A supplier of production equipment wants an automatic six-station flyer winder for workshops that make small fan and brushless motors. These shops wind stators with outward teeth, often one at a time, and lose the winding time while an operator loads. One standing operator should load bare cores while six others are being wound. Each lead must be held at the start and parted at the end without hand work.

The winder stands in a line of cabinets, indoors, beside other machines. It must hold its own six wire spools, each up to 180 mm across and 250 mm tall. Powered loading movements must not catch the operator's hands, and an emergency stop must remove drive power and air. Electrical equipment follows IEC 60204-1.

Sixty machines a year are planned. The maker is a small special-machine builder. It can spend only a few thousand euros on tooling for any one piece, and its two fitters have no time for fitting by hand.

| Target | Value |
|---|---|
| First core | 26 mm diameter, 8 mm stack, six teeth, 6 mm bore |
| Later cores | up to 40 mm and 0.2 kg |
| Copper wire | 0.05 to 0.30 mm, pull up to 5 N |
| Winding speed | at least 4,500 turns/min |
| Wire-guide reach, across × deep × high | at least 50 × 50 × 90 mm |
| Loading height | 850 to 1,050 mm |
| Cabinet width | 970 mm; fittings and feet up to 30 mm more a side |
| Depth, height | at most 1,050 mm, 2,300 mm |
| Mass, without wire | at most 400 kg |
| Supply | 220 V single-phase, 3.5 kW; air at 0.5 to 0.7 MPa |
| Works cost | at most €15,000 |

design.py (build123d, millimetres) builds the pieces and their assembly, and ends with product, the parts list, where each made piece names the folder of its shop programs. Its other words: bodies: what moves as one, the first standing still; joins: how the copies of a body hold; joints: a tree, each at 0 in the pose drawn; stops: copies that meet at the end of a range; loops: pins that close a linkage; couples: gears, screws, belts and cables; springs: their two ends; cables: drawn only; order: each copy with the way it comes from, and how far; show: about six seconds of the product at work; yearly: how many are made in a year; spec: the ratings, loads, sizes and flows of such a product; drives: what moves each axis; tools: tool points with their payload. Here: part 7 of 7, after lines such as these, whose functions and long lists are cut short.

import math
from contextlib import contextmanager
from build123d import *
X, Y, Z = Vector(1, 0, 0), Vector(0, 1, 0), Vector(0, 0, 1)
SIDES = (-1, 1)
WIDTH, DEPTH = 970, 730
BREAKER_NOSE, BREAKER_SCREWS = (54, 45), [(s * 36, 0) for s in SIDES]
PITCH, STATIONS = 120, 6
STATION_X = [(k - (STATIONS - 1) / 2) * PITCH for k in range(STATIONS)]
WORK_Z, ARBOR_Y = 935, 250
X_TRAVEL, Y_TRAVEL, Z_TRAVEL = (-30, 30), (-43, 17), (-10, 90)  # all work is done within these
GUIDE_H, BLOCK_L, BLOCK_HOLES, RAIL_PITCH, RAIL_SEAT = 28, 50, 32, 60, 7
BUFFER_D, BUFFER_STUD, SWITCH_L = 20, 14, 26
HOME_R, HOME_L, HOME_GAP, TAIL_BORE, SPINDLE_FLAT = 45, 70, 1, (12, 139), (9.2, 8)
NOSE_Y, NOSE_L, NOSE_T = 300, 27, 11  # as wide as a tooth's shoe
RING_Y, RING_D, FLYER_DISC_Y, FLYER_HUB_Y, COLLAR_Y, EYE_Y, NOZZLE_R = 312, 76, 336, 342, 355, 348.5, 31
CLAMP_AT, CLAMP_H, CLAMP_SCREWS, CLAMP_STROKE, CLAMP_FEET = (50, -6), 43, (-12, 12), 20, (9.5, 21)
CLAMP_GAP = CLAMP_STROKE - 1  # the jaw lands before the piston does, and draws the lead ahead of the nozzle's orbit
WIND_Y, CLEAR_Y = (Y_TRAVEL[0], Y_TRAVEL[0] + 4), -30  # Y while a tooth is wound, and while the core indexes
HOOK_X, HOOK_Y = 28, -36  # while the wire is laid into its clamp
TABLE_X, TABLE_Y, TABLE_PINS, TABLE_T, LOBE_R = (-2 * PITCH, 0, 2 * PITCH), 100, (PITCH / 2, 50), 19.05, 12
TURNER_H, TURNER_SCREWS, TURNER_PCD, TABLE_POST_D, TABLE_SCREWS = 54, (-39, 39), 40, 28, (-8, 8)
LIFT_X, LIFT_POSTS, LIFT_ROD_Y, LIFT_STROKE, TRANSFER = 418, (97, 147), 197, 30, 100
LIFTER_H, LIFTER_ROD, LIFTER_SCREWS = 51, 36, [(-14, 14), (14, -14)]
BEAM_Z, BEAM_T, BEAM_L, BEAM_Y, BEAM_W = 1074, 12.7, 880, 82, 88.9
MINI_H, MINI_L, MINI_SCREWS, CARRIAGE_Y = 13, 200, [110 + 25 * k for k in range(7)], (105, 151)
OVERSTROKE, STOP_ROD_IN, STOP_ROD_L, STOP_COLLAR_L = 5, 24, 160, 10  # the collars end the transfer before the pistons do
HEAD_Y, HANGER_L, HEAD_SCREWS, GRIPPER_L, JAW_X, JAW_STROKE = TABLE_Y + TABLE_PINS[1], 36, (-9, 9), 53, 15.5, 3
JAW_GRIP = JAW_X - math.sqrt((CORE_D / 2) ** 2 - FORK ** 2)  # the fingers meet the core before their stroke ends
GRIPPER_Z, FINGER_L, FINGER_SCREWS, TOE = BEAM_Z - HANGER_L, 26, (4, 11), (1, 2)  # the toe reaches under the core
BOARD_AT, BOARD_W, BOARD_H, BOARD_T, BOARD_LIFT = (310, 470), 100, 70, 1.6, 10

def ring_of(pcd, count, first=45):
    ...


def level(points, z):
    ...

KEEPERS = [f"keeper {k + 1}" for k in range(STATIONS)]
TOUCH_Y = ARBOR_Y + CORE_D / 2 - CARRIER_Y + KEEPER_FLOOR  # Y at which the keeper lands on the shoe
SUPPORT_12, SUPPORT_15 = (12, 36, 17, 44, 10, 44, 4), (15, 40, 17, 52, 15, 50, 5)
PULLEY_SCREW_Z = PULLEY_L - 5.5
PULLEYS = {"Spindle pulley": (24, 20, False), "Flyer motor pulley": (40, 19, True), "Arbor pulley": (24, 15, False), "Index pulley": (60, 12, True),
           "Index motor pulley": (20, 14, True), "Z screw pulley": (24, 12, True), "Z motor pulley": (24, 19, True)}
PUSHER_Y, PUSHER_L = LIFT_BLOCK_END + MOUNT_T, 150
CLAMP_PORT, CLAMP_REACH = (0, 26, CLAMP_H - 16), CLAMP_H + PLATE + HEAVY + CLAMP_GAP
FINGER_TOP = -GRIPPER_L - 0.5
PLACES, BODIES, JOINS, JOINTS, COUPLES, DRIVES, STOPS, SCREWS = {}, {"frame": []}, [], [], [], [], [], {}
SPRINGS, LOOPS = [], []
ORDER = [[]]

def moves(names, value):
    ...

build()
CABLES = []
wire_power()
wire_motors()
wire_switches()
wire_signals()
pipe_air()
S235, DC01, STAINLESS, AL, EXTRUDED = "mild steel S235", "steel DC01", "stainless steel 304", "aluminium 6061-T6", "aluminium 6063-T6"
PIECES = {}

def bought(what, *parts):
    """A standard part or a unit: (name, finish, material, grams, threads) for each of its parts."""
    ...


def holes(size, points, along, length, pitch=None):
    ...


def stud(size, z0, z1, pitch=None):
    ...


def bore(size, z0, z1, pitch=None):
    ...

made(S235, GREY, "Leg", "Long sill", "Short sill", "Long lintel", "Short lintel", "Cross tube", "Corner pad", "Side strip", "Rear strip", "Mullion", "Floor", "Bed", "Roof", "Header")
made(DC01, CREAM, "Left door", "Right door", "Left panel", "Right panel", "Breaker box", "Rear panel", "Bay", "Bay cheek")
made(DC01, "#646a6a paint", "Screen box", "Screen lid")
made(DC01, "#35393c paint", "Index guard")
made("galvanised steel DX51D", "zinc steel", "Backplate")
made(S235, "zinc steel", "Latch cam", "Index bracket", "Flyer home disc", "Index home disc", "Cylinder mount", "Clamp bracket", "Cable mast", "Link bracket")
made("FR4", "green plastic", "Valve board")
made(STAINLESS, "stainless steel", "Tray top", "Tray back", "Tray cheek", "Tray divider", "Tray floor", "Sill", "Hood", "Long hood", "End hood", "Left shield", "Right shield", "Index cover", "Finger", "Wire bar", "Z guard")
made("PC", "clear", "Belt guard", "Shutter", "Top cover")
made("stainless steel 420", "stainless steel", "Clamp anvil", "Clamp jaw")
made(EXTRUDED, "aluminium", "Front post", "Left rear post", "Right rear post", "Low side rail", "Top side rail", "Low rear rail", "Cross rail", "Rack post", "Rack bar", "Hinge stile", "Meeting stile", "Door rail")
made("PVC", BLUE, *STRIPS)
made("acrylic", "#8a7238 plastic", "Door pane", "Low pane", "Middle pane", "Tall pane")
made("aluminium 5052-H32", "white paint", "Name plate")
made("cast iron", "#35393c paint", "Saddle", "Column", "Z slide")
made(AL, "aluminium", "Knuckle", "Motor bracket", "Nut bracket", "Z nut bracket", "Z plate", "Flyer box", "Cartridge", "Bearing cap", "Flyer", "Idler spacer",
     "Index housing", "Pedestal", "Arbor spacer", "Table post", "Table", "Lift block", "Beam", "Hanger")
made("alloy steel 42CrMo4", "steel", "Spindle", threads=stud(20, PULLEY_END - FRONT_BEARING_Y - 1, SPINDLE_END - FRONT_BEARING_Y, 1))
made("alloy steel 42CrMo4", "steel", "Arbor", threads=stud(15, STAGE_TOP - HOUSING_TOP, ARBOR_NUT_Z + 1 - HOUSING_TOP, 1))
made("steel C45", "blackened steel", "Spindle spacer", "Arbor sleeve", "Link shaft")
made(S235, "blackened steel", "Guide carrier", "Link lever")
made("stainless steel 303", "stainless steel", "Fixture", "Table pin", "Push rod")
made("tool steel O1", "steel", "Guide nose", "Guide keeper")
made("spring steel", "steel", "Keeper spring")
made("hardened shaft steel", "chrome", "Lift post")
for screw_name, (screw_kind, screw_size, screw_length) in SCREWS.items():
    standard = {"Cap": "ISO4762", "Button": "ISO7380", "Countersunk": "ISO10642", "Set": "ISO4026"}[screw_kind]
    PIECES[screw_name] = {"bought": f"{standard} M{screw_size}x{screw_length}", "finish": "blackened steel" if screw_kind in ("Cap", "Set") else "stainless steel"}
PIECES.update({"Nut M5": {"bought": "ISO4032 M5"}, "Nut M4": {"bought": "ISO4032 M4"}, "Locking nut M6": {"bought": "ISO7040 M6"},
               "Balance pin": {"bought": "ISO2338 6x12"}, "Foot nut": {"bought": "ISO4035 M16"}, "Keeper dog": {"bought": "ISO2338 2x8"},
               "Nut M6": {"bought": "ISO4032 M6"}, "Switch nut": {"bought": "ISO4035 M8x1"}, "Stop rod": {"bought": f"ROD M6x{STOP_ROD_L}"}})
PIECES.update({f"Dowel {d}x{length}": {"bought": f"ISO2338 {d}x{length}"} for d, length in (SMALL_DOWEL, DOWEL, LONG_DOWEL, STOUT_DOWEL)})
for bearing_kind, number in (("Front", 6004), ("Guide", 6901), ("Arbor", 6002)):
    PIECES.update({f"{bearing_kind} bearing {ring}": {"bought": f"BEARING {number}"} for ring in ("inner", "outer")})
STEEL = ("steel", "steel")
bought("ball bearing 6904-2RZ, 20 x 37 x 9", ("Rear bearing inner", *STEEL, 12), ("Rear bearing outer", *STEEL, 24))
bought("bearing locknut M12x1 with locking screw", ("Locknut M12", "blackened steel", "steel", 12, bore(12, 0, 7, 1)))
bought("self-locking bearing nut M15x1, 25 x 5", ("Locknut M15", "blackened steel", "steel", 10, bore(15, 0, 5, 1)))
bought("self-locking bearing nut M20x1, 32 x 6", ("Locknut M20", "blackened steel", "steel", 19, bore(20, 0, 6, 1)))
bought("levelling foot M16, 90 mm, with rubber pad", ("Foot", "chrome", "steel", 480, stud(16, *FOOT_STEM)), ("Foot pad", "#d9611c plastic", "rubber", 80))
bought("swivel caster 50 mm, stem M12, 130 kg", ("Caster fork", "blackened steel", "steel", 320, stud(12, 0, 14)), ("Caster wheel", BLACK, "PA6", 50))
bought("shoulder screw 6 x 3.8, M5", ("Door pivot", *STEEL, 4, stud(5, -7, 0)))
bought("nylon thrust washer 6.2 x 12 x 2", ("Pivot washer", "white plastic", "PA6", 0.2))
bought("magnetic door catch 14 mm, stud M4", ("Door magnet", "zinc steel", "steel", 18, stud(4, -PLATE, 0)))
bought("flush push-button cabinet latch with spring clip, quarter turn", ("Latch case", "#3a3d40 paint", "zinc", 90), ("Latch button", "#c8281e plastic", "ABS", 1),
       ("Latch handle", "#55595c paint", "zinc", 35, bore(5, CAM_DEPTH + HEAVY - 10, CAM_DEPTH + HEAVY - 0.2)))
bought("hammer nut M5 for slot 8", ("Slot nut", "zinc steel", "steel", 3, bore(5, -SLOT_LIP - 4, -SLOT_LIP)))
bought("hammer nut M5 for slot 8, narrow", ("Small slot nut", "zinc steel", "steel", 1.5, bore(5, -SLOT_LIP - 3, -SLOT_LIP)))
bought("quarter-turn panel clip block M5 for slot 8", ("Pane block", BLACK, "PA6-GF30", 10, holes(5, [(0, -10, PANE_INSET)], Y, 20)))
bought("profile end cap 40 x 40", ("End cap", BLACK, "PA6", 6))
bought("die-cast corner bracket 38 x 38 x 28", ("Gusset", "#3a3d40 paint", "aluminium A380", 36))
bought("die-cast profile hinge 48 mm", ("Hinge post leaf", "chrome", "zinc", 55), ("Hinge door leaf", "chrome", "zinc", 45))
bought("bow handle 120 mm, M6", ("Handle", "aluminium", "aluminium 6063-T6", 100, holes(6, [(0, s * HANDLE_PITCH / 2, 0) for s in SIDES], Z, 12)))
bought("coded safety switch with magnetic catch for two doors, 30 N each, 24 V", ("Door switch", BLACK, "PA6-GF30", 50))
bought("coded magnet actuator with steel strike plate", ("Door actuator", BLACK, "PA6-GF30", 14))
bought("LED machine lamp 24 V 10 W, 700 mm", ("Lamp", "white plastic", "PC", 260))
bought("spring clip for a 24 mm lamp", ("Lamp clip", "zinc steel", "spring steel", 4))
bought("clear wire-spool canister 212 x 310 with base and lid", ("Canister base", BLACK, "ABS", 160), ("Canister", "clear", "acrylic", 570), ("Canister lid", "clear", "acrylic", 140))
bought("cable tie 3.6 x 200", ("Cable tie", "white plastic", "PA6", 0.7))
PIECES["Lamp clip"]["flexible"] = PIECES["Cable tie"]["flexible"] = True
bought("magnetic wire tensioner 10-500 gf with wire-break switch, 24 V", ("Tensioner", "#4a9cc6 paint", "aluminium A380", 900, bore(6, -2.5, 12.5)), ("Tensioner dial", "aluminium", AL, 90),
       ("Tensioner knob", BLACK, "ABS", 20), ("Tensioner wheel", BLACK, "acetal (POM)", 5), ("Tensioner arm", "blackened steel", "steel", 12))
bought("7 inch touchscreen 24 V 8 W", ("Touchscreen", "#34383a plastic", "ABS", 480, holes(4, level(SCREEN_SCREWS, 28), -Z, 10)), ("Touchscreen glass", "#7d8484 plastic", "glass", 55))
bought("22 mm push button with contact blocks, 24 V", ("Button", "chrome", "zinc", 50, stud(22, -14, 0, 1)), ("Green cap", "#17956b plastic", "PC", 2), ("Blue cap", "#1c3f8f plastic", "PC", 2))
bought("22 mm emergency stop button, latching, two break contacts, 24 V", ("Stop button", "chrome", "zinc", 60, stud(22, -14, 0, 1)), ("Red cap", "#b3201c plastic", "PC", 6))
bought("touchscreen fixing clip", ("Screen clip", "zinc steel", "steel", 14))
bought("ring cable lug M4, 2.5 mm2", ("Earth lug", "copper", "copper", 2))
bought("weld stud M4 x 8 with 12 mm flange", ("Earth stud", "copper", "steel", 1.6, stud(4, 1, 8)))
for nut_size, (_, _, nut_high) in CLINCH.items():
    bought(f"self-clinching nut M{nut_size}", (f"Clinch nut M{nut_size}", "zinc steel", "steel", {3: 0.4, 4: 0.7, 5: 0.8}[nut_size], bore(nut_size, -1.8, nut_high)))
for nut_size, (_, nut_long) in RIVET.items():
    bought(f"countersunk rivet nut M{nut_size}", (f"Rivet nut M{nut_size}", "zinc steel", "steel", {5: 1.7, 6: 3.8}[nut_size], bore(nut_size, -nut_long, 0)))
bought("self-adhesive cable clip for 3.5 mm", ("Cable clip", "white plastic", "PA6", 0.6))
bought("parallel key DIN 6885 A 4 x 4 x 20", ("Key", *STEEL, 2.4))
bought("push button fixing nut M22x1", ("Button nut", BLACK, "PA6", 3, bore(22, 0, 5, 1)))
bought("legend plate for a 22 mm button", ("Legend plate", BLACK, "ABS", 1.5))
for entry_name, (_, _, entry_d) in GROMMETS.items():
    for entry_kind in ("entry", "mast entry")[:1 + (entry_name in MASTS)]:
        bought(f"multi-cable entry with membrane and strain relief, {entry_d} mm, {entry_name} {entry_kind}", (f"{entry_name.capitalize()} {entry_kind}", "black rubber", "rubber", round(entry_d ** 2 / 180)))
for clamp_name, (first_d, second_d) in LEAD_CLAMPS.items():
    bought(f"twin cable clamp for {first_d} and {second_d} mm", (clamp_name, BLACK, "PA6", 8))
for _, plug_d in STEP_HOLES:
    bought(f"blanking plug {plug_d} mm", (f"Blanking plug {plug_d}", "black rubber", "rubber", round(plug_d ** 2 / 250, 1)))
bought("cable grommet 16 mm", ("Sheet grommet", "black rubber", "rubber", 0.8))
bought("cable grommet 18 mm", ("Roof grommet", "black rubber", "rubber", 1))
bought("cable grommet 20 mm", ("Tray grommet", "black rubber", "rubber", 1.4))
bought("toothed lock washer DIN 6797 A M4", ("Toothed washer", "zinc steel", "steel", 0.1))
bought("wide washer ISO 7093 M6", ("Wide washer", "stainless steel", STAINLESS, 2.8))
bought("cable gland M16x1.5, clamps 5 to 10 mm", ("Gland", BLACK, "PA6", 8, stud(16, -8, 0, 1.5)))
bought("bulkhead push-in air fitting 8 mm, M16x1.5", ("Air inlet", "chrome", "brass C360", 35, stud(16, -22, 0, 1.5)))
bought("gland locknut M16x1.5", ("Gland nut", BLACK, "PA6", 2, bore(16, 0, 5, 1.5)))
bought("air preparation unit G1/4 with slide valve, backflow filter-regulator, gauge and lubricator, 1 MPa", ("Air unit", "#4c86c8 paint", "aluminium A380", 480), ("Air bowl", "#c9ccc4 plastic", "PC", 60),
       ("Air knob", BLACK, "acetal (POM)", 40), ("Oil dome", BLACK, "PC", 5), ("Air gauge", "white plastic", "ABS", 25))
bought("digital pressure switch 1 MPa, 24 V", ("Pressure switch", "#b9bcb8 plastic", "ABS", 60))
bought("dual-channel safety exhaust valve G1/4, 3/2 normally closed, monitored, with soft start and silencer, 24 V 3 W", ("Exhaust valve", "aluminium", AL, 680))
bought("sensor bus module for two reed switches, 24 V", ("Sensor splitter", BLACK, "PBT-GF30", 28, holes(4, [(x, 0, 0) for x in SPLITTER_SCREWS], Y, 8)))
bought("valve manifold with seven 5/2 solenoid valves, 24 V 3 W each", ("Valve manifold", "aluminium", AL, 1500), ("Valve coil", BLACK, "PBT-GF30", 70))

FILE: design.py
bought("mains plug 250 V 16 A", ("Mains plug", "white plastic", "PC", 50))
bought("circuit breaker C16 with 30 mA residual-current trip, two poles, 230 V 16 A", ("Breaker", "#d8dadc plastic", "PA6 V0", 280, holes(4, level(BREAKER_SCREWS, 0), -Z, 6)), ("Breaker lever", "#1f5fb0 plastic", "PA6 V0", 5))
for unit_name, what, shade, grams in (("Flyer drive", "AC servo drive 220 V 1.5 kW", "#2b2e31", 1700), ("Z drive", "AC servo drive 220 V 750 W with brake output", "#2b2e31", 1100), ("Servo drive", "AC servo drive 220 V 400 W", "#2b2e31", 800),
                                      ("Controller", "five-axis motion controller with I/O, 24 V 10 W", "#3c4044", 700), ("Power supply", "power supply 220 V to 24 V 10 A, 240 W, fused and current-limited", "#b4b8ba", 900),
                                      ("Terminal block", "terminal block 24 ways with earth bar, 400 V 32 A", "#8d9296", 300), ("Brake resistor", "braking resistor 40 ohm 200 W", "#b4b8ba", 400),
                                      ("Contactor", "contactor 25 A, coil 24 V", "#55595c", 380), ("Mains filter", "mains filter 250 V 20 A", "#b4b8ba", 450), ("Safety relay", "dual-channel safety relay 24 V with instant and delayed contacts", "#e0b81c", 200),
                                      ("Two hand relay", "two-hand control relay type III C, 24 V", "#e0b81c", 200)):
    bought(what, (unit_name, shade + " plastic", "PC-ABS V0", grams))
bought("hexagon pillar M3 x 10, male-female", ("Board pillar", "brass", "brass C360", 2, stud(3, -5, 0), bore(3, BOARD_LIFT - 6, BOARD_LIFT)))
bought("AC servo motor 220 V 400 W, 1.27 N m, 3000 rpm, 17-bit encoder", ("Servo 400", "#222426 paint", "aluminium A380", 1165), ("Servo 400 shaft", *STEEL, 85))
bought("AC servo motor 220 V 750 W, 2.39 N m, 3000 rpm, 17-bit encoder, 24 V brake", ("Servo 750", "#222426 paint", "aluminium A380", 2780), ("Servo 750 shaft", *STEEL, 170))
bought("AC servo motor 220 V 1.5 kW, 4.77 N m, 3000 rpm, 17-bit encoder", ("Servo 1500", "#222426 paint", "aluminium A380", 4385), ("Servo 1500 shaft", *STEEL, 215))
bought("linear guide rail size 20 x 420", ("Long rail", *STEEL, 870))
bought("linear guide rail size 20 x 220", ("Short rail", *STEEL, 460))
bought("linear guide ball block size 20, short, with wipers", ("Guide block", *STEEL, 150, holes(5, [(0, s * BLOCK_HOLES / 2, GUIDE_H) for s in SIDES], -Z, 7.5)))
bought("miniature linear guide rail size 12 x 200", ("Mini rail", *STEEL, 130))
bought("miniature linear guide ball carriage size 12, long", ("Mini carriage", *STEEL, 54, holes(3, [(u, v, MINI_H) for u in (-10, 10) for v in (-10, 10)], -Z, 4.5)))
bought("urethane-faced stop pin 20 x 20, M10", ("Buffer", "#d98a1c plastic", "steel", 48, stud(10, -BUFFER_STUD, 0)))
bought("inductive limit switch, block type, 24 V", ("Limit switch", "#d98a1c plastic", "PBT-GF30", 10))
bought("inductive proximity switch M8x1 x 70, lead at the tail, 24 V", ("Home switch", "chrome", "brass C360", 22, stud(8, 0, HOME_L, 1)))
bought("ball screw support bearing unit FK12", ("Support 12", "blackened steel", "steel", 220), ("Support 12 ring", *STEEL, 35))
bought("ball screw support bearing unit FK15", ("Support 15", "blackened steel", "steel", 350), ("Support 15 ring", *STEEL, 50))
bought("ball screw 16 x 5 with flanged nut", ("Ball screw 16", *STEEL, 240, stud(12, -SUPPORT_12[2] - 8.7, 1 - SUPPORT_12[2], 1)), ("Ball nut 16", *STEEL, 190))
bought("ball screw 20 x 5 with flanged nut", ("Ball screw 20", *STEEL, 520, stud(15, -SUPPORT_15[2] - 8.7, 1 - SUPPORT_15[2], 1)), ("Ball nut 20", *STEEL, 360))
bought("clamp disc coupling 14 to 10 mm, 5 N m", ("Coupling", "aluminium", AL, 55))
for pulley_name, (teeth, pulley_bore, _) in PULLEYS.items():
    bought(f"timing pulley HTD 5M, {teeth} teeth, 15 wide, bore {pulley_bore}", (pulley_name, "aluminium", AL, round(teeth * teeth / 9), holes(4, [(pulley_bore / 2, 0, PULLEY_SCREW_Z)], X, 5.5)))
bought("eccentric belt idler 36 x 22 on sealed ball bearings", ("Idler axle", *STEEL, 36), ("Idler", "aluminium", AL, 55))
bought("toothed belt idler HTD 5M, 16 teeth, on sealed ball bearings", ("Return axle", *STEEL, 16), ("Return idler", "aluminium", AL, 16))
for belt_name, length in (("Flyer belt", 1595), ("Arbor belt", 1400), ("Index belt", 360), ("Z belt", 280)):
    bought(f"timing belt HTD {length}-5M-15", (belt_name, "black rubber", "rubber", round(length * 0.06)))
bought("ceramic wire eyelet 12 mm", ("Tail eyelet", "#e2a9a9 plastic", "ceramic", 1.2))
bought("ceramic wire eyelet 4 mm", ("Hub eyelet", "#e2a9a9 plastic", "ceramic", 0.4))
bought("ceramic wire guide tube 4 x 8.5", ("Spindle eyelet", "#e2a9a9 plastic", "ceramic", 0.3))
bought("hardened steel winding nozzle 3 x 0.8 x 43, polished", ("Nozzle", *STEEL, 2.3))
bought("bare stator core 26 x 8, six teeth", ("Core", "#3a3c40 paint", "steel", 18))
PIECES["Core"]["prop"] = True
bought("press-fit ball plunger 3 x 4, spring 6 to 9 N", ("Ball plunger", "stainless steel", STAINLESS, 0.12), ("Plunger ball", *STEEL, 0.06))
bought("threaded clamp collar M6 with urethane face, 15 x 10", ("Stop collar", "#d98a1c plastic", "steel", 9, bore(6, 0, STOP_COLLAR_L)))
bought("flanged sintered bronze bush 3/4 x 7/8 x 1/4 inch", ("Link bush", "bronze", "bronze", 7))
bought("pneumatic rotary table actuator 180 degrees, size 20, with adjustable stops, shock absorbers, throttles and two reed switches", ("Turner", "aluminium", AL, 720), ("Turner table", "aluminium", AL, 220, holes(5, level(ring_of(TURNER_PCD, 4), TURNER_H), -Z, 10)))
bought("flanged linear ball bushing 5/8 inch, long", ("Ball bushing", *STEEL, 200))
bought("compact air cylinder 25 x 30 with throttles and reed switches", ("Lift cylinder", "aluminium", AL, 170), ("Lift piston", "chrome", "steel", 70, stud(6, LIFTER_H + LIFTER_ROD, LIFTER_H + LIFTER_ROD + 12)))
bought("round air cylinder 16 x 110 with throttles and reed switches", ("Transfer cylinder", "stainless steel", STAINLESS, 100, stud(16, 0, 14, 1.5)),
       ("Transfer piston", "chrome", "steel", 50, stud(6, PUSHER_Y - BEAM_Y - BEAM_W, PUSHER_Y - BEAM_Y - BEAM_W + 12)))
bought("compact air cylinder 16 x 20, spring out", ("Clamp cylinder", "aluminium", AL, 65, holes(3, [(0, v, CLAMP_H) for v in CLAMP_SCREWS], -Z, 10)), ("Clamp piston", "chrome", "steel", 18, stud(4, CLAMP_REACH, CLAMP_REACH + 5)))
bought("finger air cylinder (parallel gripper), bore 16, with two reed switches", ("Gripper", "aluminium", AL, 100, holes(4, [(x, 0, 0) for x in HEAD_SCREWS], -Z, 8)), ("Gripper jaw", *STEEL, 8, holes(3, [(JAW_X, 0, FINGER_TOP - v) for v in FINGER_SCREWS], -X, 5)))
bought("two-channel air distribution manifold, twelve push-in outlets", ("Air rail", "aluminium", AL, 620))


if __name__ == "__main__":
    shape = {name: globals()["make_" + name.lower().replace(" ", "_")]() for name in PLACES}
    assembly = Compound(children=[
        *[place * shape["Corner pad"] for place in PLACES["Corner pad"]],  # Corner pad
        *[place * shape["Leg"] for place in PLACES["Leg"]],  # Leg
        *[place * shape["Long sill"] for place in PLACES["Long sill"]],  # Long sill
        *[place * shape["Short sill"] for place in PLACES["Short sill"]],  # Short sill
        PLACES["Floor"][0] * shape["Floor"],  # Floor-1
        *[place * shape["Clinch nut M4"] for place in PLACES["Clinch nut M4"]],  # Clinch nut M4
        *[place * shape["Earth stud"] for place in PLACES["Earth stud"]],  # Earth stud
        *[place * shape["Long lintel"] for place in PLACES["Long lintel"]],  # Long lintel
        *[place * shape["Short lintel"] for place in PLACES["Short lintel"]],  # Short lintel
        PLACES["Cross tube"][0] * shape["Cross tube"],  # Cross tube-1
        *[place * shape["Side strip"] for place in PLACES["Side strip"]],  # Side strip
        *[place * shape["Rear strip"] for place in PLACES["Rear strip"]],  # Rear strip
        PLACES["Mullion"][0] * shape["Mullion"],  # Mullion-1
        *[place * shape["Rivet nut M6"] for place in PLACES["Rivet nut M6"]],  # Rivet nut M6
        *[place * shape["Rivet nut M5"] for place in PLACES["Rivet nut M5"]],  # Rivet nut M5
        *[place * shape["Foot"] for place in PLACES["Foot"]],  # Foot
        *[place * shape["Foot pad"] for place in PLACES["Foot pad"]],  # Foot pad
        *[place * shape["Foot nut"] for place in PLACES["Foot nut"]],  # Foot nut
        *[place * shape["Caster fork"] for place in PLACES["Caster fork"]],  # Caster fork
        *[place * shape["Caster wheel"] for place in PLACES["Caster wheel"]],  # Caster wheel
        PLACES["Backplate"][0] * shape["Backplate"],  # Backplate-1
        *[place * shape["Clinch nut M3"] for place in PLACES["Clinch nut M3"]],  # Clinch nut M3
        *[place * shape["Button screw M4x8"] for place in PLACES["Button screw M4x8"]],  # Button screw M4x8
        PLACES["Exhaust valve"][0] * shape["Exhaust valve"],  # Exhaust valve-1
        PLACES["Bed"][0] * shape["Bed"],  # Bed-1
        *[place * shape["Countersunk screw M6x30"] for place in PLACES["Countersunk screw M6x30"]],  # Countersunk screw M6x30
        *[place * shape["Dowel 5x16"] for place in PLACES["Dowel 5x16"]],  # Dowel 5x16
        *[place * shape["Dowel 8x24"] for place in PLACES["Dowel 8x24"]],  # Dowel 8x24
        PLACES["Left front entry"][0] * shape["Left front entry"],  # Left front entry-1
        PLACES["Right front entry"][0] * shape["Right front entry"],  # Right front entry-1
        PLACES["Left table entry"][0] * shape["Left table entry"],  # Left table entry-1
        PLACES["Right table entry"][0] * shape["Right table entry"],  # Right table entry-1
        PLACES["Index entry"][0] * shape["Index entry"],  # Index entry-1
        PLACES["Left entry"][0] * shape["Left entry"],  # Left entry-1
        *[place * shape["Cable mast"] for place in PLACES["Cable mast"]],  # Cable mast
        *[place * shape["Cap screw M5x12"] for place in PLACES["Cap screw M5x12"]],  # Cap screw M5x12
        PLACES["Left mast entry"][0] * shape["Left mast entry"],  # Left mast entry-1
        PLACES["Right entry"][0] * shape["Right entry"],  # Right entry-1
        PLACES["Right mast entry"][0] * shape["Right mast entry"],  # Right mast entry-1
        PLACES["Right rear entry"][0] * shape["Right rear entry"],  # Right rear entry-1
        PLACES["Right rear mast entry"][0] * shape["Right rear mast entry"],  # Right rear mast entry-1
        PLACES["Left rear entry"][0] * shape["Left rear entry"],  # Left rear entry-1
        *[place * shape["Long rail"] for place in PLACES["Long rail"]],  # Long rail
        *[place * shape["Cap screw M5x16"] for place in PLACES["Cap screw M5x16"]],  # Cap screw M5x16
        *[place * shape["Guide block"] for place in PLACES["Guide block"]],  # Guide block
        *[place * shape["Buffer"] for place in PLACES["Buffer"]],  # Buffer
        *[place * shape["Limit switch"] for place in PLACES["Limit switch"]],  # Limit switch
        *[place * shape["Cap screw M3x20"] for place in PLACES["Cap screw M3x20"]],  # Cap screw M3x20
        PLACES["Saddle"][0] * shape["Saddle"],  # Saddle-1
        *[place * shape["Cap screw M5x30"] for place in PLACES["Cap screw M5x30"]],  # Cap screw M5x30
        *[place * shape["Motor bracket"] for place in PLACES["Motor bracket"]],  # Motor bracket
        *[place * shape["Nut bracket"] for place in PLACES["Nut bracket"]],  # Nut bracket
        *[place * shape["Ball screw 16"] for place in PLACES["Ball screw 16"]],  # Ball screw 16
        *[place * shape["Ball nut 16"] for place in PLACES["Ball nut 16"]],  # Ball nut 16
        *[place * shape["Cap screw M5x20"] for place in PLACES["Cap screw M5x20"]],  # Cap screw M5x20
        *[place * shape["Support 12"] for place in PLACES["Support 12"]],  # Support 12
        *[place * shape["Support 12 ring"] for place in PLACES["Support 12 ring"]],  # Support 12 ring
        *[place * shape["Locknut M12"] for place in PLACES["Locknut M12"]],  # Locknut M12

        *[place * shape["Cap screw M4x16"] for place in PLACES["Cap screw M4x16"]],  # Cap screw M4x16
        *[place * shape["Cap screw M6x20"] for place in PLACES["Cap screw M6x20"]],  # Cap screw M6x20
        *[place * shape["Cap screw M8x30"] for place in PLACES["Cap screw M8x30"]],  # Cap screw M8x30
        *[place * shape["Coupling"] for place in PLACES["Coupling"]],  # Coupling
        *[place * shape["Servo 400"] for place in PLACES["Servo 400"]],  # Servo 400
        *[place * shape["Servo 400 shaft"] for place in PLACES["Servo 400 shaft"]],  # Servo 400 shaft
        *[place * shape["Short rail"] for place in PLACES["Short rail"]],  # Short rail
        *[place * shape["Switch lead clamp"] for place in PLACES["Switch lead clamp"]],  # Switch lead clamp
        *[place * shape["Cap screw M4x25"] for place in PLACES["Cap screw M4x25"]],  # Cap screw M4x25
        PLACES["Column"][0] * shape["Column"],  # Column-1
        *[place * shape["Motor lead clamp"] for place in PLACES["Motor lead clamp"]],  # Motor lead clamp
        PLACES["Z slide"][0] * shape["Z slide"],  # Z slide-1
        *[place * shape["Dowel 6x30"] for place in PLACES["Dowel 6x30"]],  # Dowel 6x30
        PLACES["Z nut bracket"][0] * shape["Z nut bracket"],  # Z nut bracket-1
        *[place * shape["Cap screw M8x25"] for place in PLACES["Cap screw M8x25"]],  # Cap screw M8x25
        PLACES["Flyer box"][0] * shape["Flyer box"],  # Flyer box-1
        *[place * shape["Cap screw M8x40"] for place in PLACES["Cap screw M8x40"]],  # Cap screw M8x40
        PLACES["Servo 1500"][0] * shape["Servo 1500"],  # Servo 1500-1
        PLACES["Servo 1500 shaft"][0] * shape["Servo 1500 shaft"],  # Servo 1500 shaft-1
        PLACES["Flyer motor pulley"][0] * shape["Flyer motor pulley"],  # Flyer motor pulley-1
        *[place * shape["Set screw M4x5"] for place in PLACES["Set screw M4x5"]],  # Set screw M4x5
        *[place * shape["Idler spacer"] for place in PLACES["Idler spacer"]],  # Idler spacer
        *[place * shape["Idler axle"] for place in PLACES["Idler axle"]],  # Idler axle
        *[place * shape["Idler"] for place in PLACES["Idler"]],  # Idler
        *[place * shape["Cap screw M6x60"] for place in PLACES["Cap screw M6x60"]],  # Cap screw M6x60
        *[place * shape["Cap screw M6x40"] for place in PLACES["Cap screw M6x40"]],  # Cap screw M6x40
        *[place * shape["Home switch"] for place in PLACES["Home switch"]],  # Home switch
        *[place * shape["Switch nut"] for place in PLACES["Switch nut"]],  # Switch nut
        PLACES["Flyer lead clamp"][0] * shape["Flyer lead clamp"],  # Flyer lead clamp-1
        *[place * shape["Cartridge"] for place in PLACES["Cartridge"]],  # Cartridge
        *[place * shape["Spindle"] for place in PLACES["Spindle"]],  # Spindle
        *[place * shape["Front bearing inner"] for place in PLACES["Front bearing inner"]],  # Front bearing inner
        *[place * shape["Front bearing outer"] for place in PLACES["Front bearing outer"]],  # Front bearing outer
        *[place * shape["Spindle spacer"] for place in PLACES["Spindle spacer"]],  # Spindle spacer
        *[place * shape["Tail eyelet"] for place in PLACES["Tail eyelet"]],  # Tail eyelet
        *[place * shape["Spindle eyelet"] for place in PLACES["Spindle eyelet"]],  # Spindle eyelet
        *[place * shape["Rear bearing inner"] for place in PLACES["Rear bearing inner"]],  # Rear bearing inner
        *[place * shape["Rear bearing outer"] for place in PLACES["Rear bearing outer"]],  # Rear bearing outer
        *[place * shape["Bearing cap"] for place in PLACES["Bearing cap"]],  # Bearing cap
        *[place * shape["Button screw M3x12"] for place in PLACES["Button screw M3x12"]],  # Button screw M3x12
        *[place * shape["Spindle pulley"] for place in PLACES["Spindle pulley"]],  # Spindle pulley
        PLACES["Flyer home disc"][0] * shape["Flyer home disc"],  # Flyer home disc-1
        *[place * shape["Locknut M20"] for place in PLACES["Locknut M20"]],  # Locknut M20
        *[place * shape["Flyer"] for place in PLACES["Flyer"]],  # Flyer
        *[place * shape["Set screw M5x6"] for place in PLACES["Set screw M5x6"]],  # Set screw M5x6
        *[place * shape["Balance pin"] for place in PLACES["Balance pin"]],  # Balance pin
        *[place * shape["Hub eyelet"] for place in PLACES["Hub eyelet"]],  # Hub eyelet
        *[place * shape["Nozzle"] for place in PLACES["Nozzle"]],  # Nozzle
        *[place * shape["Guide carrier"] for place in PLACES["Guide carrier"]],  # Guide carrier
        *[place * shape["Guide bearing inner"] for place in PLACES["Guide bearing inner"]],  # Guide bearing inner
        *[place * shape["Guide bearing outer"] for place in PLACES["Guide bearing outer"]],  # Guide bearing outer
        *[place * shape["Guide nose"] for place in PLACES["Guide nose"]],  # Guide nose
        *[place * shape["Keeper spring"] for place in PLACES["Keeper spring"]],  # Keeper spring
        *[place * shape["Guide keeper"] for place in PLACES["Guide keeper"]],  # Guide keeper
        *[place * shape["Keeper dog"] for place in PLACES["Keeper dog"]],  # Keeper dog
        *[place * shape["Cap screw M3x10"] for place in PLACES["Cap screw M3x10"]],  # Cap screw M3x10
        PLACES["Flyer belt"][0] * shape["Flyer belt"],  # Flyer belt-1
        PLACES["Ball screw 20"][0] * shape["Ball screw 20"],  # Ball screw 20-1
        PLACES["Ball nut 20"][0] * shape["Ball nut 20"],  # Ball nut 20-1
        PLACES["Support 15"][0] * shape["Support 15"],  # Support 15-1
        PLACES["Support 15 ring"][0] * shape["Support 15 ring"],  # Support 15 ring-1
        *[place * shape["Locknut M15"] for place in PLACES["Locknut M15"]],  # Locknut M15
        PLACES["Z plate"][0] * shape["Z plate"],  # Z plate-1
        PLACES["Servo 750"][0] * shape["Servo 750"],  # Servo 750-1
        PLACES["Servo 750 shaft"][0] * shape["Servo 750 shaft"],  # Servo 750 shaft-1
        *[place * shape["Cap screw M6x30"] for place in PLACES["Cap screw M6x30"]],  # Cap screw M6x30
        *[place * shape["Wide washer"] for place in PLACES["Wide washer"]],  # Wide washer
        *[place * shape["Locking nut M6"] for place in PLACES["Locking nut M6"]],  # Locking nut M6
        PLACES["Z motor pulley"][0] * shape["Z motor pulley"],  # Z motor pulley-1
        PLACES["Shutter"][0] * shape["Shutter"],  # Shutter-1
        *[place * shape["Button screw M4x10"] for place in PLACES["Button screw M4x10"]],  # Button screw M4x10
        *[place * shape["Cap screw M6x25"] for place in PLACES["Cap screw M6x25"]],  # Cap screw M6x25
        *[place * shape["Cap screw M5x25"] for place in PLACES["Cap screw M5x25"]],  # Cap screw M5x25
        *[place * shape["Key"] for place in PLACES["Key"]],  # Key
        PLACES["Z screw pulley"][0] * shape["Z screw pulley"],  # Z screw pulley-1
        PLACES["Z belt"][0] * shape["Z belt"],  # Z belt-1
        PLACES["Z guard"][0] * shape["Z guard"],  # Z guard-1
        PLACES["Belt guard"][0] * shape["Belt guard"],  # Belt guard-1
        *[place * shape["Lift cylinder"] for place in PLACES["Lift cylinder"]],  # Lift cylinder
        *[place * shape["Lift piston"] for place in PLACES["Lift piston"]],  # Lift piston
        *[place * shape["Cap screw M5x60"] for place in PLACES["Cap screw M5x60"]],  # Cap screw M5x60
        PLACES["Link shaft"][0] * shape["Link shaft"],  # Link shaft-1
        *[place * shape["Link bracket"] for place in PLACES["Link bracket"]],  # Link bracket
        *[place * shape["Link bush"] for place in PLACES["Link bush"]],  # Link bush
        *[place * shape["Link lever"] for place in PLACES["Link lever"]],  # Link lever
        PLACES["Index housing"][0] * shape["Index housing"],  # Index housing-1
        *[place * shape["Arbor bearing inner"] for place in PLACES["Arbor bearing inner"]],  # Arbor bearing inner
        *[place * shape["Arbor bearing outer"] for place in PLACES["Arbor bearing outer"]],  # Arbor bearing outer
        *[place * shape["Arbor spacer"] for place in PLACES["Arbor spacer"]],  # Arbor spacer
        *[place * shape["Arbor sleeve"] for place in PLACES["Arbor sleeve"]],  # Arbor sleeve
        PLACES["Index cover"][0] * shape["Index cover"],  # Index cover-1
        *[place * shape["Countersunk screw M4x16"] for place in PLACES["Countersunk screw M4x16"]],  # Countersunk screw M4x16
        *[place * shape["Dowel 3x8"] for place in PLACES["Dowel 3x8"]],  # Dowel 3x8
        *[place * shape["Arbor"] for place in PLACES["Arbor"]],  # Arbor
        *[place * shape["Arbor pulley"] for place in PLACES["Arbor pulley"]],  # Arbor pulley
        *[place * shape["Left shield"] for place in PLACES["Left shield"]],  # Left shield
        *[place * shape["Right shield"] for place in PLACES["Right shield"]],  # Right shield
        *[place * shape["Return axle"] for place in PLACES["Return axle"]],  # Return axle
        *[place * shape["Return idler"] for place in PLACES["Return idler"]],  # Return idler
        *[place * shape["Cap screw M5x35"] for place in PLACES["Cap screw M5x35"]],  # Cap screw M5x35
        PLACES["Index home disc"][0] * shape["Index home disc"],  # Index home disc-1
        PLACES["Index pulley"][0] * shape["Index pulley"],  # Index pulley-1
        *[place * shape["Pedestal"] for place in PLACES["Pedestal"]],  # Pedestal
        *[place * shape["Cap screw M8x35"] for place in PLACES["Cap screw M8x35"]],  # Cap screw M8x35
        PLACES["Index bracket"][0] * shape["Index bracket"],  # Index bracket-1
        *[place * shape["Clinch nut M5"] for place in PLACES["Clinch nut M5"]],  # Clinch nut M5
        PLACES["Index motor pulley"][0] * shape["Index motor pulley"],  # Index motor pulley-1
        PLACES["Arbor belt"][0] * shape["Arbor belt"],  # Arbor belt-1
        PLACES["Index belt"][0] * shape["Index belt"],  # Index belt-1
        PLACES["Index guard"][0] * shape["Index guard"],  # Index guard-1
        *[place * shape["Clamp bracket"] for place in PLACES["Clamp bracket"]],  # Clamp bracket
        *[place * shape["Clamp cylinder"] for place in PLACES["Clamp cylinder"]],  # Clamp cylinder
        *[place * shape["Clamp piston"] for place in PLACES["Clamp piston"]],  # Clamp piston
        *[place * shape["Clamp anvil"] for place in PLACES["Clamp anvil"]],  # Clamp anvil
        *[place * shape["Button screw M3x16"] for place in PLACES["Button screw M3x16"]],  # Button screw M3x16
        *[place * shape["Clamp jaw"] for place in PLACES["Clamp jaw"]],  # Clamp jaw
        *[place * shape["Fixture"] for place in PLACES["Fixture"]],  # Fixture
        *[place * shape["Ball plunger"] for place in PLACES["Ball plunger"]],  # Ball plunger
        *[place * shape["Plunger ball"] for place in PLACES["Plunger ball"]],  # Plunger ball
        *[place * shape["Set screw M4x6"] for place in PLACES["Set screw M4x6"]],  # Set screw M4x6
        *[place * shape["Core"] for place in PLACES["Core"]],  # Core
        *[place * shape["Turner"] for place in PLACES["Turner"]],  # Turner
        *[place * shape["Turner table"] for place in PLACES["Turner table"]],  # Turner table
        *[place * shape["Cap screw M6x35"] for place in PLACES["Cap screw M6x35"]],  # Cap screw M6x35
        *[place * shape["Table post"] for place in PLACES["Table post"]],  # Table post
        *[place * shape["Table"] for place in PLACES["Table"]],  # Table
        *[place * shape["Table pin"] for place in PLACES["Table pin"]],  # Table pin
        *[place * shape["Ball bushing"] for place in PLACES["Ball bushing"]],  # Ball bushing
        *[place * shape["Push rod"] for place in PLACES["Push rod"]],  # Push rod
        *[place * shape["Lift block"] for place in PLACES["Lift block"]],  # Lift block
        *[place * shape["Lift post"] for place in PLACES["Lift post"]],  # Lift post
        *[place * shape["Cap screw M6x16"] for place in PLACES["Cap screw M6x16"]],  # Cap screw M6x16
        *[place * shape["Mini rail"] for place in PLACES["Mini rail"]],  # Mini rail
        *[place * shape["Mini carriage"] for place in PLACES["Mini carriage"]],  # Mini carriage
        PLACES["Beam"][0] * shape["Beam"],  # Beam-1
        *[place * shape["Cap screw M3x16"] for place in PLACES["Cap screw M3x16"]],  # Cap screw M3x16
        *[place * shape["Stop rod"] for place in PLACES["Stop rod"]],  # Stop rod
        *[place * shape["Nut M6"] for place in PLACES["Nut M6"]],  # Nut M6
        *[place * shape["Stop collar"] for place in PLACES["Stop collar"]],  # Stop collar
        *[place * shape["Cylinder mount"] for place in PLACES["Cylinder mount"]],  # Cylinder mount
        *[place * shape["Transfer cylinder"] for place in PLACES["Transfer cylinder"]],  # Transfer cylinder
        *[place * shape["Transfer piston"] for place in PLACES["Transfer piston"]],  # Transfer piston
        PLACES["Air rail"][0] * shape["Air rail"],  # Air rail-1
        *[place * shape["Hanger"] for place in PLACES["Hanger"]],  # Hanger
        *[place * shape["Gripper"] for place in PLACES["Gripper"]],  # Gripper
        *[place * shape["Gripper jaw"] for place in PLACES["Gripper jaw"]],  # Gripper jaw
        *[place * shape["Finger"] for place in PLACES["Finger"]],  # Finger
        *[place * shape["Button screw M3x8"] for place in PLACES["Button screw M3x8"]],  # Button screw M3x8
        *[place * shape["Cap screw M4x55"] for place in PLACES["Cap screw M4x55"]],  # Cap screw M4x55
        *[place * shape["Lamp clip"] for place in PLACES["Lamp clip"]],  # Lamp clip
        *[place * shape["Button screw M5x10"] for place in PLACES["Button screw M5x10"]],  # Button screw M5x10
        *[place * shape["Lamp"] for place in PLACES["Lamp"]],  # Lamp
        PLACES["Tube clamp"][0] * shape["Tube clamp"],  # Tube clamp-1
        PLACES["Signal lead clamp"][0] * shape["Signal lead clamp"],  # Signal lead clamp-1
        PLACES["Long hood"][0] * shape["Long hood"],  # Long hood-1
        *[place * shape["Sensor splitter"] for place in PLACES["Sensor splitter"]],  # Sensor splitter
        *[place * shape["Hood"] for place in PLACES["Hood"]],  # Hood
        PLACES["End hood"][0] * shape["End hood"],  # End hood-1
        PLACES["Sill"][0] * shape["Sill"],  # Sill-1
        *[place * shape["Button screw M5x12"] for place in PLACES["Button screw M5x12"]],  # Button screw M5x12
        PLACES["Low rear rail"][0] * shape["Low rear rail"],  # Low rear rail-1
        *[place * shape["Low side rail"] for place in PLACES["Low side rail"]],  # Low side rail
        *[place * shape["Front post"] for place in PLACES["Front post"]],  # Front post
        PLACES["Left rear post"][0] * shape["Left rear post"],  # Left rear post-1
        PLACES["Right rear post"][0] * shape["Right rear post"],  # Right rear post-1
        *[place * shape["Top side rail"] for place in PLACES["Top side rail"]],  # Top side rail
        *[place * shape["Button screw M8x40"] for place in PLACES["Button screw M8x40"]],  # Button screw M8x40
        *[place * shape["Cross rail"] for place in PLACES["Cross rail"]],  # Cross rail
        *[place * shape["Slot nut"] for place in PLACES["Slot nut"]],  # Slot nut
        *[place * shape["Gusset"] for place in PLACES["Gusset"]],  # Gusset
        *[place * shape["Pane block"] for place in PLACES["Pane block"]],  # Pane block
        PLACES["Low pane"][0] * shape["Low pane"],  # Low pane-1
        PLACES["Tall pane"][0] * shape["Tall pane"],  # Tall pane-1
        *[place * shape["Door switch"] for place in PLACES["Door switch"]],  # Door switch
        *[place * shape["Button screw M5x16"] for place in PLACES["Button screw M5x16"]],  # Button screw M5x16
        *[place * shape["End cap"] for place in PLACES["End cap"]],  # End cap
        *[place * shape["End strip"] for place in PLACES["End strip"]],  # End strip
        *[place * shape["Middle strip"] for place in PLACES["Middle strip"]],  # Middle strip
        *[place * shape["Front strip"] for place in PLACES["Front strip"]],  # Front strip
        *[place * shape["Post strip"] for place in PLACES["Post strip"]],  # Post strip
        *[place * shape["Side rail strip"] for place in PLACES["Side rail strip"]],  # Side rail strip
        *[place * shape["Brow strip"] for place in PLACES["Brow strip"]],  # Brow strip
        PLACES["Inner strip"][0] * shape["Inner strip"],  # Inner strip-1
        *[place * shape["Cross rail strip"] for place in PLACES["Cross rail strip"]],  # Cross rail strip
        PLACES["Flyer drive"][0] * shape["Flyer drive"],  # Flyer drive-1
        PLACES["Z drive"][0] * shape["Z drive"],  # Z drive-1
        *[place * shape["Servo drive"] for place in PLACES["Servo drive"]],  # Servo drive
        PLACES["Controller"][0] * shape["Controller"],  # Controller-1
        PLACES["Power supply"][0] * shape["Power supply"],  # Power supply-1
        PLACES["Terminal block"][0] * shape["Terminal block"],  # Terminal block-1
        PLACES["Brake resistor"][0] * shape["Brake resistor"],  # Brake resistor-1
        PLACES["Contactor"][0] * shape["Contactor"],  # Contactor-1
        PLACES["Mains filter"][0] * shape["Mains filter"],  # Mains filter-1
        PLACES["Safety relay"][0] * shape["Safety relay"],  # Safety relay-1
        PLACES["Two hand relay"][0] * shape["Two hand relay"],  # Two hand relay-1
        *[place * shape["Board pillar"] for place in PLACES["Board pillar"]],  # Board pillar
        PLACES["Valve board"][0] * shape["Valve board"],  # Valve board-1
        *[place * shape["Button screw M3x6"] for place in PLACES["Button screw M3x6"]],  # Button screw M3x6
        *[place * shape["Earth lug"] for place in PLACES["Earth lug"]],  # Earth lug
        *[place * shape["Toothed washer"] for place in PLACES["Toothed washer"]],  # Toothed washer
        *[place * shape["Nut M4"] for place in PLACES["Nut M4"]],  # Nut M4
        *[place * shape["Cable clip"] for place in PLACES["Cable clip"]],  # Cable clip
        PLACES["Door magnet"][0] * shape["Door magnet"],  # Door magnet-1
        *[place * shape["Pivot washer"] for place in PLACES["Pivot washer"]],  # Pivot washer
        PLACES["Left door"][0] * shape["Left door"],  # Left door-1
        *[place * shape["Door pivot"] for place in PLACES["Door pivot"]],  # Door pivot
        PLACES["Right door"][0] * shape["Right door"],  # Right door-1
        PLACES["Latch case"][0] * shape["Latch case"],  # Latch case-1
        PLACES["Latch button"][0] * shape["Latch button"],  # Latch button-1
        PLACES["Latch handle"][0] * shape["Latch handle"],  # Latch handle-1
        PLACES["Latch cam"][0] * shape["Latch cam"],  # Latch cam-1
        PLACES["Left panel"][0] * shape["Left panel"],  # Left panel-1
        PLACES["Right panel"][0] * shape["Right panel"],  # Right panel-1
        PLACES["Breaker box"][0] * shape["Breaker box"],  # Breaker box-1
        PLACES["Breaker"][0] * shape["Breaker"],  # Breaker-1
        PLACES["Breaker lever"][0] * shape["Breaker lever"],  # Breaker lever-1
        PLACES["Bay"][0] * shape["Bay"],  # Bay-1
        *[place * shape["Bay cheek"] for place in PLACES["Bay cheek"]],  # Bay cheek
        PLACES["Rear panel"][0] * shape["Rear panel"],  # Rear panel-1
        *[place * shape["Sheet grommet"] for place in PLACES["Sheet grommet"]],  # Sheet grommet
        PLACES["Air unit"][0] * shape["Air unit"],  # Air unit-1
        *[place * shape["Air bowl"] for place in PLACES["Air bowl"]],  # Air bowl
        PLACES["Air knob"][0] * shape["Air knob"],  # Air knob-1
        PLACES["Oil dome"][0] * shape["Oil dome"],  # Oil dome-1
        PLACES["Air gauge"][0] * shape["Air gauge"],  # Air gauge-1
        PLACES["Pressure switch"][0] * shape["Pressure switch"],  # Pressure switch-1
        PLACES["Valve manifold"][0] * shape["Valve manifold"],  # Valve manifold-1
        *[place * shape["Valve coil"] for place in PLACES["Valve coil"]],  # Valve coil
        *[place * shape["Cap screw M4x30"] for place in PLACES["Cap screw M4x30"]],  # Cap screw M4x30
        PLACES["Blanking plug 12"][0] * shape["Blanking plug 12"],  # Blanking plug 12-1
        PLACES["Blanking plug 16"][0] * shape["Blanking plug 16"],  # Blanking plug 16-1
        *[place * shape["Blanking plug 24"] for place in PLACES["Blanking plug 24"]],  # Blanking plug 24
        PLACES["Blanking plug 14"][0] * shape["Blanking plug 14"],  # Blanking plug 14-1
        PLACES["Gland"][0] * shape["Gland"],  # Gland-1
        PLACES["Air inlet"][0] * shape["Air inlet"],  # Air inlet-1
        *[place * shape["Gland nut"] for place in PLACES["Gland nut"]],  # Gland nut
        PLACES["Mains plug"][0] * shape["Mains plug"],  # Mains plug-1
        PLACES["Roof"][0] * shape["Roof"],  # Roof-1
        PLACES["Roof grommet"][0] * shape["Roof grommet"],  # Roof grommet-1
        PLACES["Header"][0] * shape["Header"],  # Header-1
        *[place * shape["Wire bar"] for place in PLACES["Wire bar"]],  # Wire bar
        *[place * shape["Canister base"] for place in PLACES["Canister base"]],  # Canister base
        *[place * shape["Canister"] for place in PLACES["Canister"]],  # Canister
        *[place * shape["Canister lid"] for place in PLACES["Canister lid"]],  # Canister lid
        PLACES["Rack bar"][0] * shape["Rack bar"],  # Rack bar-1
        *[place * shape["Tensioner"] for place in PLACES["Tensioner"]],  # Tensioner
        *[place * shape["Tensioner dial"] for place in PLACES["Tensioner dial"]],  # Tensioner dial
        *[place * shape["Tensioner knob"] for place in PLACES["Tensioner knob"]],  # Tensioner knob
        *[place * shape["Tensioner wheel"] for place in PLACES["Tensioner wheel"]],  # Tensioner wheel
        *[place * shape["Tensioner arm"] for place in PLACES["Tensioner arm"]],  # Tensioner arm
        *[place * shape["Rack post"] for place in PLACES["Rack post"]],  # Rack post
        *[place * shape["Small slot nut"] for place in PLACES["Small slot nut"]],  # Small slot nut
        *[place * shape["Rack side strip"] for place in PLACES["Rack side strip"]],  # Rack side strip
        *[place * shape["Rack strip"] for place in PLACES["Rack strip"]],  # Rack strip
        *[place * shape["Cable tie"] for place in PLACES["Cable tie"]],  # Cable tie
        *[place * shape["Knuckle"] for place in PLACES["Knuckle"]],  # Knuckle
        PLACES["Screen box"][0] * shape["Screen box"],  # Screen box-1
        *[place * shape["Nut M5"] for place in PLACES["Nut M5"]],  # Nut M5
        PLACES["Touchscreen glass"][0] * shape["Touchscreen glass"],  # Touchscreen glass-1
        PLACES["Touchscreen"][0] * shape["Touchscreen"],  # Touchscreen-1
        *[place * shape["Screen clip"] for place in PLACES["Screen clip"]],  # Screen clip
        PLACES["Name plate"][0] * shape["Name plate"],  # Name plate-1
        PLACES["Screen lid"][0] * shape["Screen lid"],  # Screen lid-1
        PLACES["Tray top"][0] * shape["Tray top"],  # Tray top-1
        *[place * shape["Tray divider"] for place in PLACES["Tray divider"]],  # Tray divider
        *[place * shape["Tray cheek"] for place in PLACES["Tray cheek"]],  # Tray cheek
        PLACES["Tray floor"][0] * shape["Tray floor"],  # Tray floor-1
        PLACES["Tray back"][0] * shape["Tray back"],  # Tray back-1
        *[place * shape["Legend plate"] for place in PLACES["Legend plate"]],  # Legend plate
        *[place * shape["Button"] for place in PLACES["Button"]],  # Button
        *[place * shape["Green cap"] for place in PLACES["Green cap"]],  # Green cap
        *[place * shape["Button nut"] for place in PLACES["Button nut"]],  # Button nut
        PLACES["Stop button"][0] * shape["Stop button"],  # Stop button-1
        PLACES["Red cap"][0] * shape["Red cap"],  # Red cap-1
        PLACES["Blue cap"][0] * shape["Blue cap"],  # Blue cap-1
        *[place * shape["Tray grommet"] for place in PLACES["Tray grommet"]],  # Tray grommet
        *[place * shape["Hinge stile"] for place in PLACES["Hinge stile"]],  # Hinge stile
        *[place * shape["Door rail"] for place in PLACES["Door rail"]],  # Door rail
        *[place * shape["Door pane"] for place in PLACES["Door pane"]],  # Door pane
        *[place * shape["Meeting stile"] for place in PLACES["Meeting stile"]],  # Meeting stile
        *[place * shape["Door actuator"] for place in PLACES["Door actuator"]],  # Door actuator
        *[place * shape["Handle"] for place in PLACES["Handle"]],  # Handle
        *[place * shape["Button screw M6x16"] for place in PLACES["Button screw M6x16"]],  # Button screw M6x16
        *[place * shape["Hinge post leaf"] for place in PLACES["Hinge post leaf"]],  # Hinge post leaf
        *[place * shape["Hinge door leaf"] for place in PLACES["Hinge door leaf"]],  # Hinge door leaf
        *[place * shape["Countersunk screw M5x20"] for place in PLACES["Countersunk screw M5x20"]],  # Countersunk screw M5x20
        *[place * shape["Countersunk screw M5x16"] for place in PLACES["Countersunk screw M5x16"]],  # Countersunk screw M5x16
        PLACES["Middle pane"][0] * shape["Middle pane"],  # Middle pane-1
        PLACES["Top cover"][0] * shape["Top cover"],  # Top cover-1
    ])


JAWS, TABLES = [j["name"] for j in JOINTS if j["name"].startswith("jaw")], [f"table {k + 1}" for k in range(len(TABLE_X))]
CLAMPS, GUIDES = [f"clamp {k + 1}" for k in range(STATIONS)], [f"guide {k + 1}" for k in range(STATIONS)]


def winding(turns):
    """The nose goes onto its tooth, stands there while the flyer turns so far from the half turn that hooked the wire, and comes off."""
    on_tooth = lambda y: {"Y": y, **moves(KEEPERS, TOUCH_Y - y)}
    return [{"move": on_tooth(TOUCH_Y), "seconds": 0.1}, {"move": on_tooth(WIND_Y[0]), "seconds": 0.1},
            {"move": {"flyer": 180 + 360 * turns, **moves(GUIDES, -360 * turns), **on_tooth(WIND_Y[1])}, "seconds": 1, "steady": True}, {"move": on_tooth(TOUCH_Y), "seconds": 0.1}]


# Load; lay the lead into its clamp; wind a tooth, index, and wind the next the other way; then the clamp takes the running wire, and the arbor turns on until the lead breaks on the jaw's edge.
SHOW = [{"move": {"lift": -LIFT_STROKE}, "seconds": 0.2}, {"move": moves(JAWS, JAW_GRIP), "seconds": 0.1}, {"move": {"lift": 0}, "seconds": 0.2}, {"move": {"transfer": TRANSFER}, "seconds": 0.4},
        {"move": {"lift": -LIFT_STROKE}, "seconds": 0.2}, {"move": moves(JAWS, 0), "seconds": 0.1}, {"move": {"lift": 0}, "seconds": 0.2}, {"move": {"transfer": 0}, "seconds": 0.4},
        {"move": {"X": HOOK_X, "Y": HOOK_Y}, "seconds": 0.3}, {"move": {"flyer": 180}, "seconds": 0.2}, {"move": {**moves(CLAMPS, -CLAMP_GAP), "Y": CLEAR_Y}, "seconds": 0.2},
        {"move": {"X": 0}, "seconds": 0.2}, *winding(3),
        {"move": {"Y": CLEAR_Y, **moves(TABLES, 90)}, "seconds": 0.3}, {"move": {"index": 60, **moves(TABLES, 180), **moves(CLAMPS, 0)}, "seconds": 0.4},
        *winding(0), {"move": {"Y": CLEAR_Y}, "seconds": 0.1}, {"move": {"X": HOOK_X}, "seconds": 0.2}, {"move": {"Y": HOOK_Y}, "seconds": 0.1}, {"move": {"flyer": 0}, "seconds": 0.2},
        {"move": {**moves(CLAMPS, -CLAMP_GAP), "Y": CLEAR_Y}, "seconds": 0.2}, {"move": {"Y": Y_TRAVEL[1]}, "seconds": 0.3}, {"move": {"index": 360, "X": X_TRAVEL[0], "Z": 70}, "seconds": 0.5},
        {"move": {"X": 0, "Y": 0, "Z": 0}, "seconds": 0.5}]

product = {
    "name": "Six-station flyer winder for small stators",
    "yearly": 60,
    "pieces": PIECES,
    "bodies": BODIES,
    "joins": JOINS,
    "joints": JOINTS,
    "stops": STOPS,
    "couples": COUPLES,
    "loops": LOOPS,
    "springs": SPRINGS,
    "drives": DRIVES,
    "tools": [{"on": "Nozzle-1", "at": [STATION_X[0], NOSE_Y + 1, WORK_Z + NOZZLE_R], "payload_kg": 0.5},  # the wire's pull
              {"on": "Gripper-1", "at": [STATION_X[0], HEAD_Y, GRIPPER_Z + FINGER_TOP - FINGER_L], "payload_kg": 0.2},
              {"on": "Fixture-6", "at": [STATION_X[-1], ARBOR_Y, WORK_Z], "payload_kg": 0.2}],
    "cables": CABLES,
    "order": ORDER[0],
    "show": SHOW,
    # Fixtures, noses and shields are the set for a 26 x 8 core of six teeth; other cores take their own set.
    "spec": {"grams": 400000, "size": [WIDTH, None, None], "volts": 220, "watts": 3500},
}
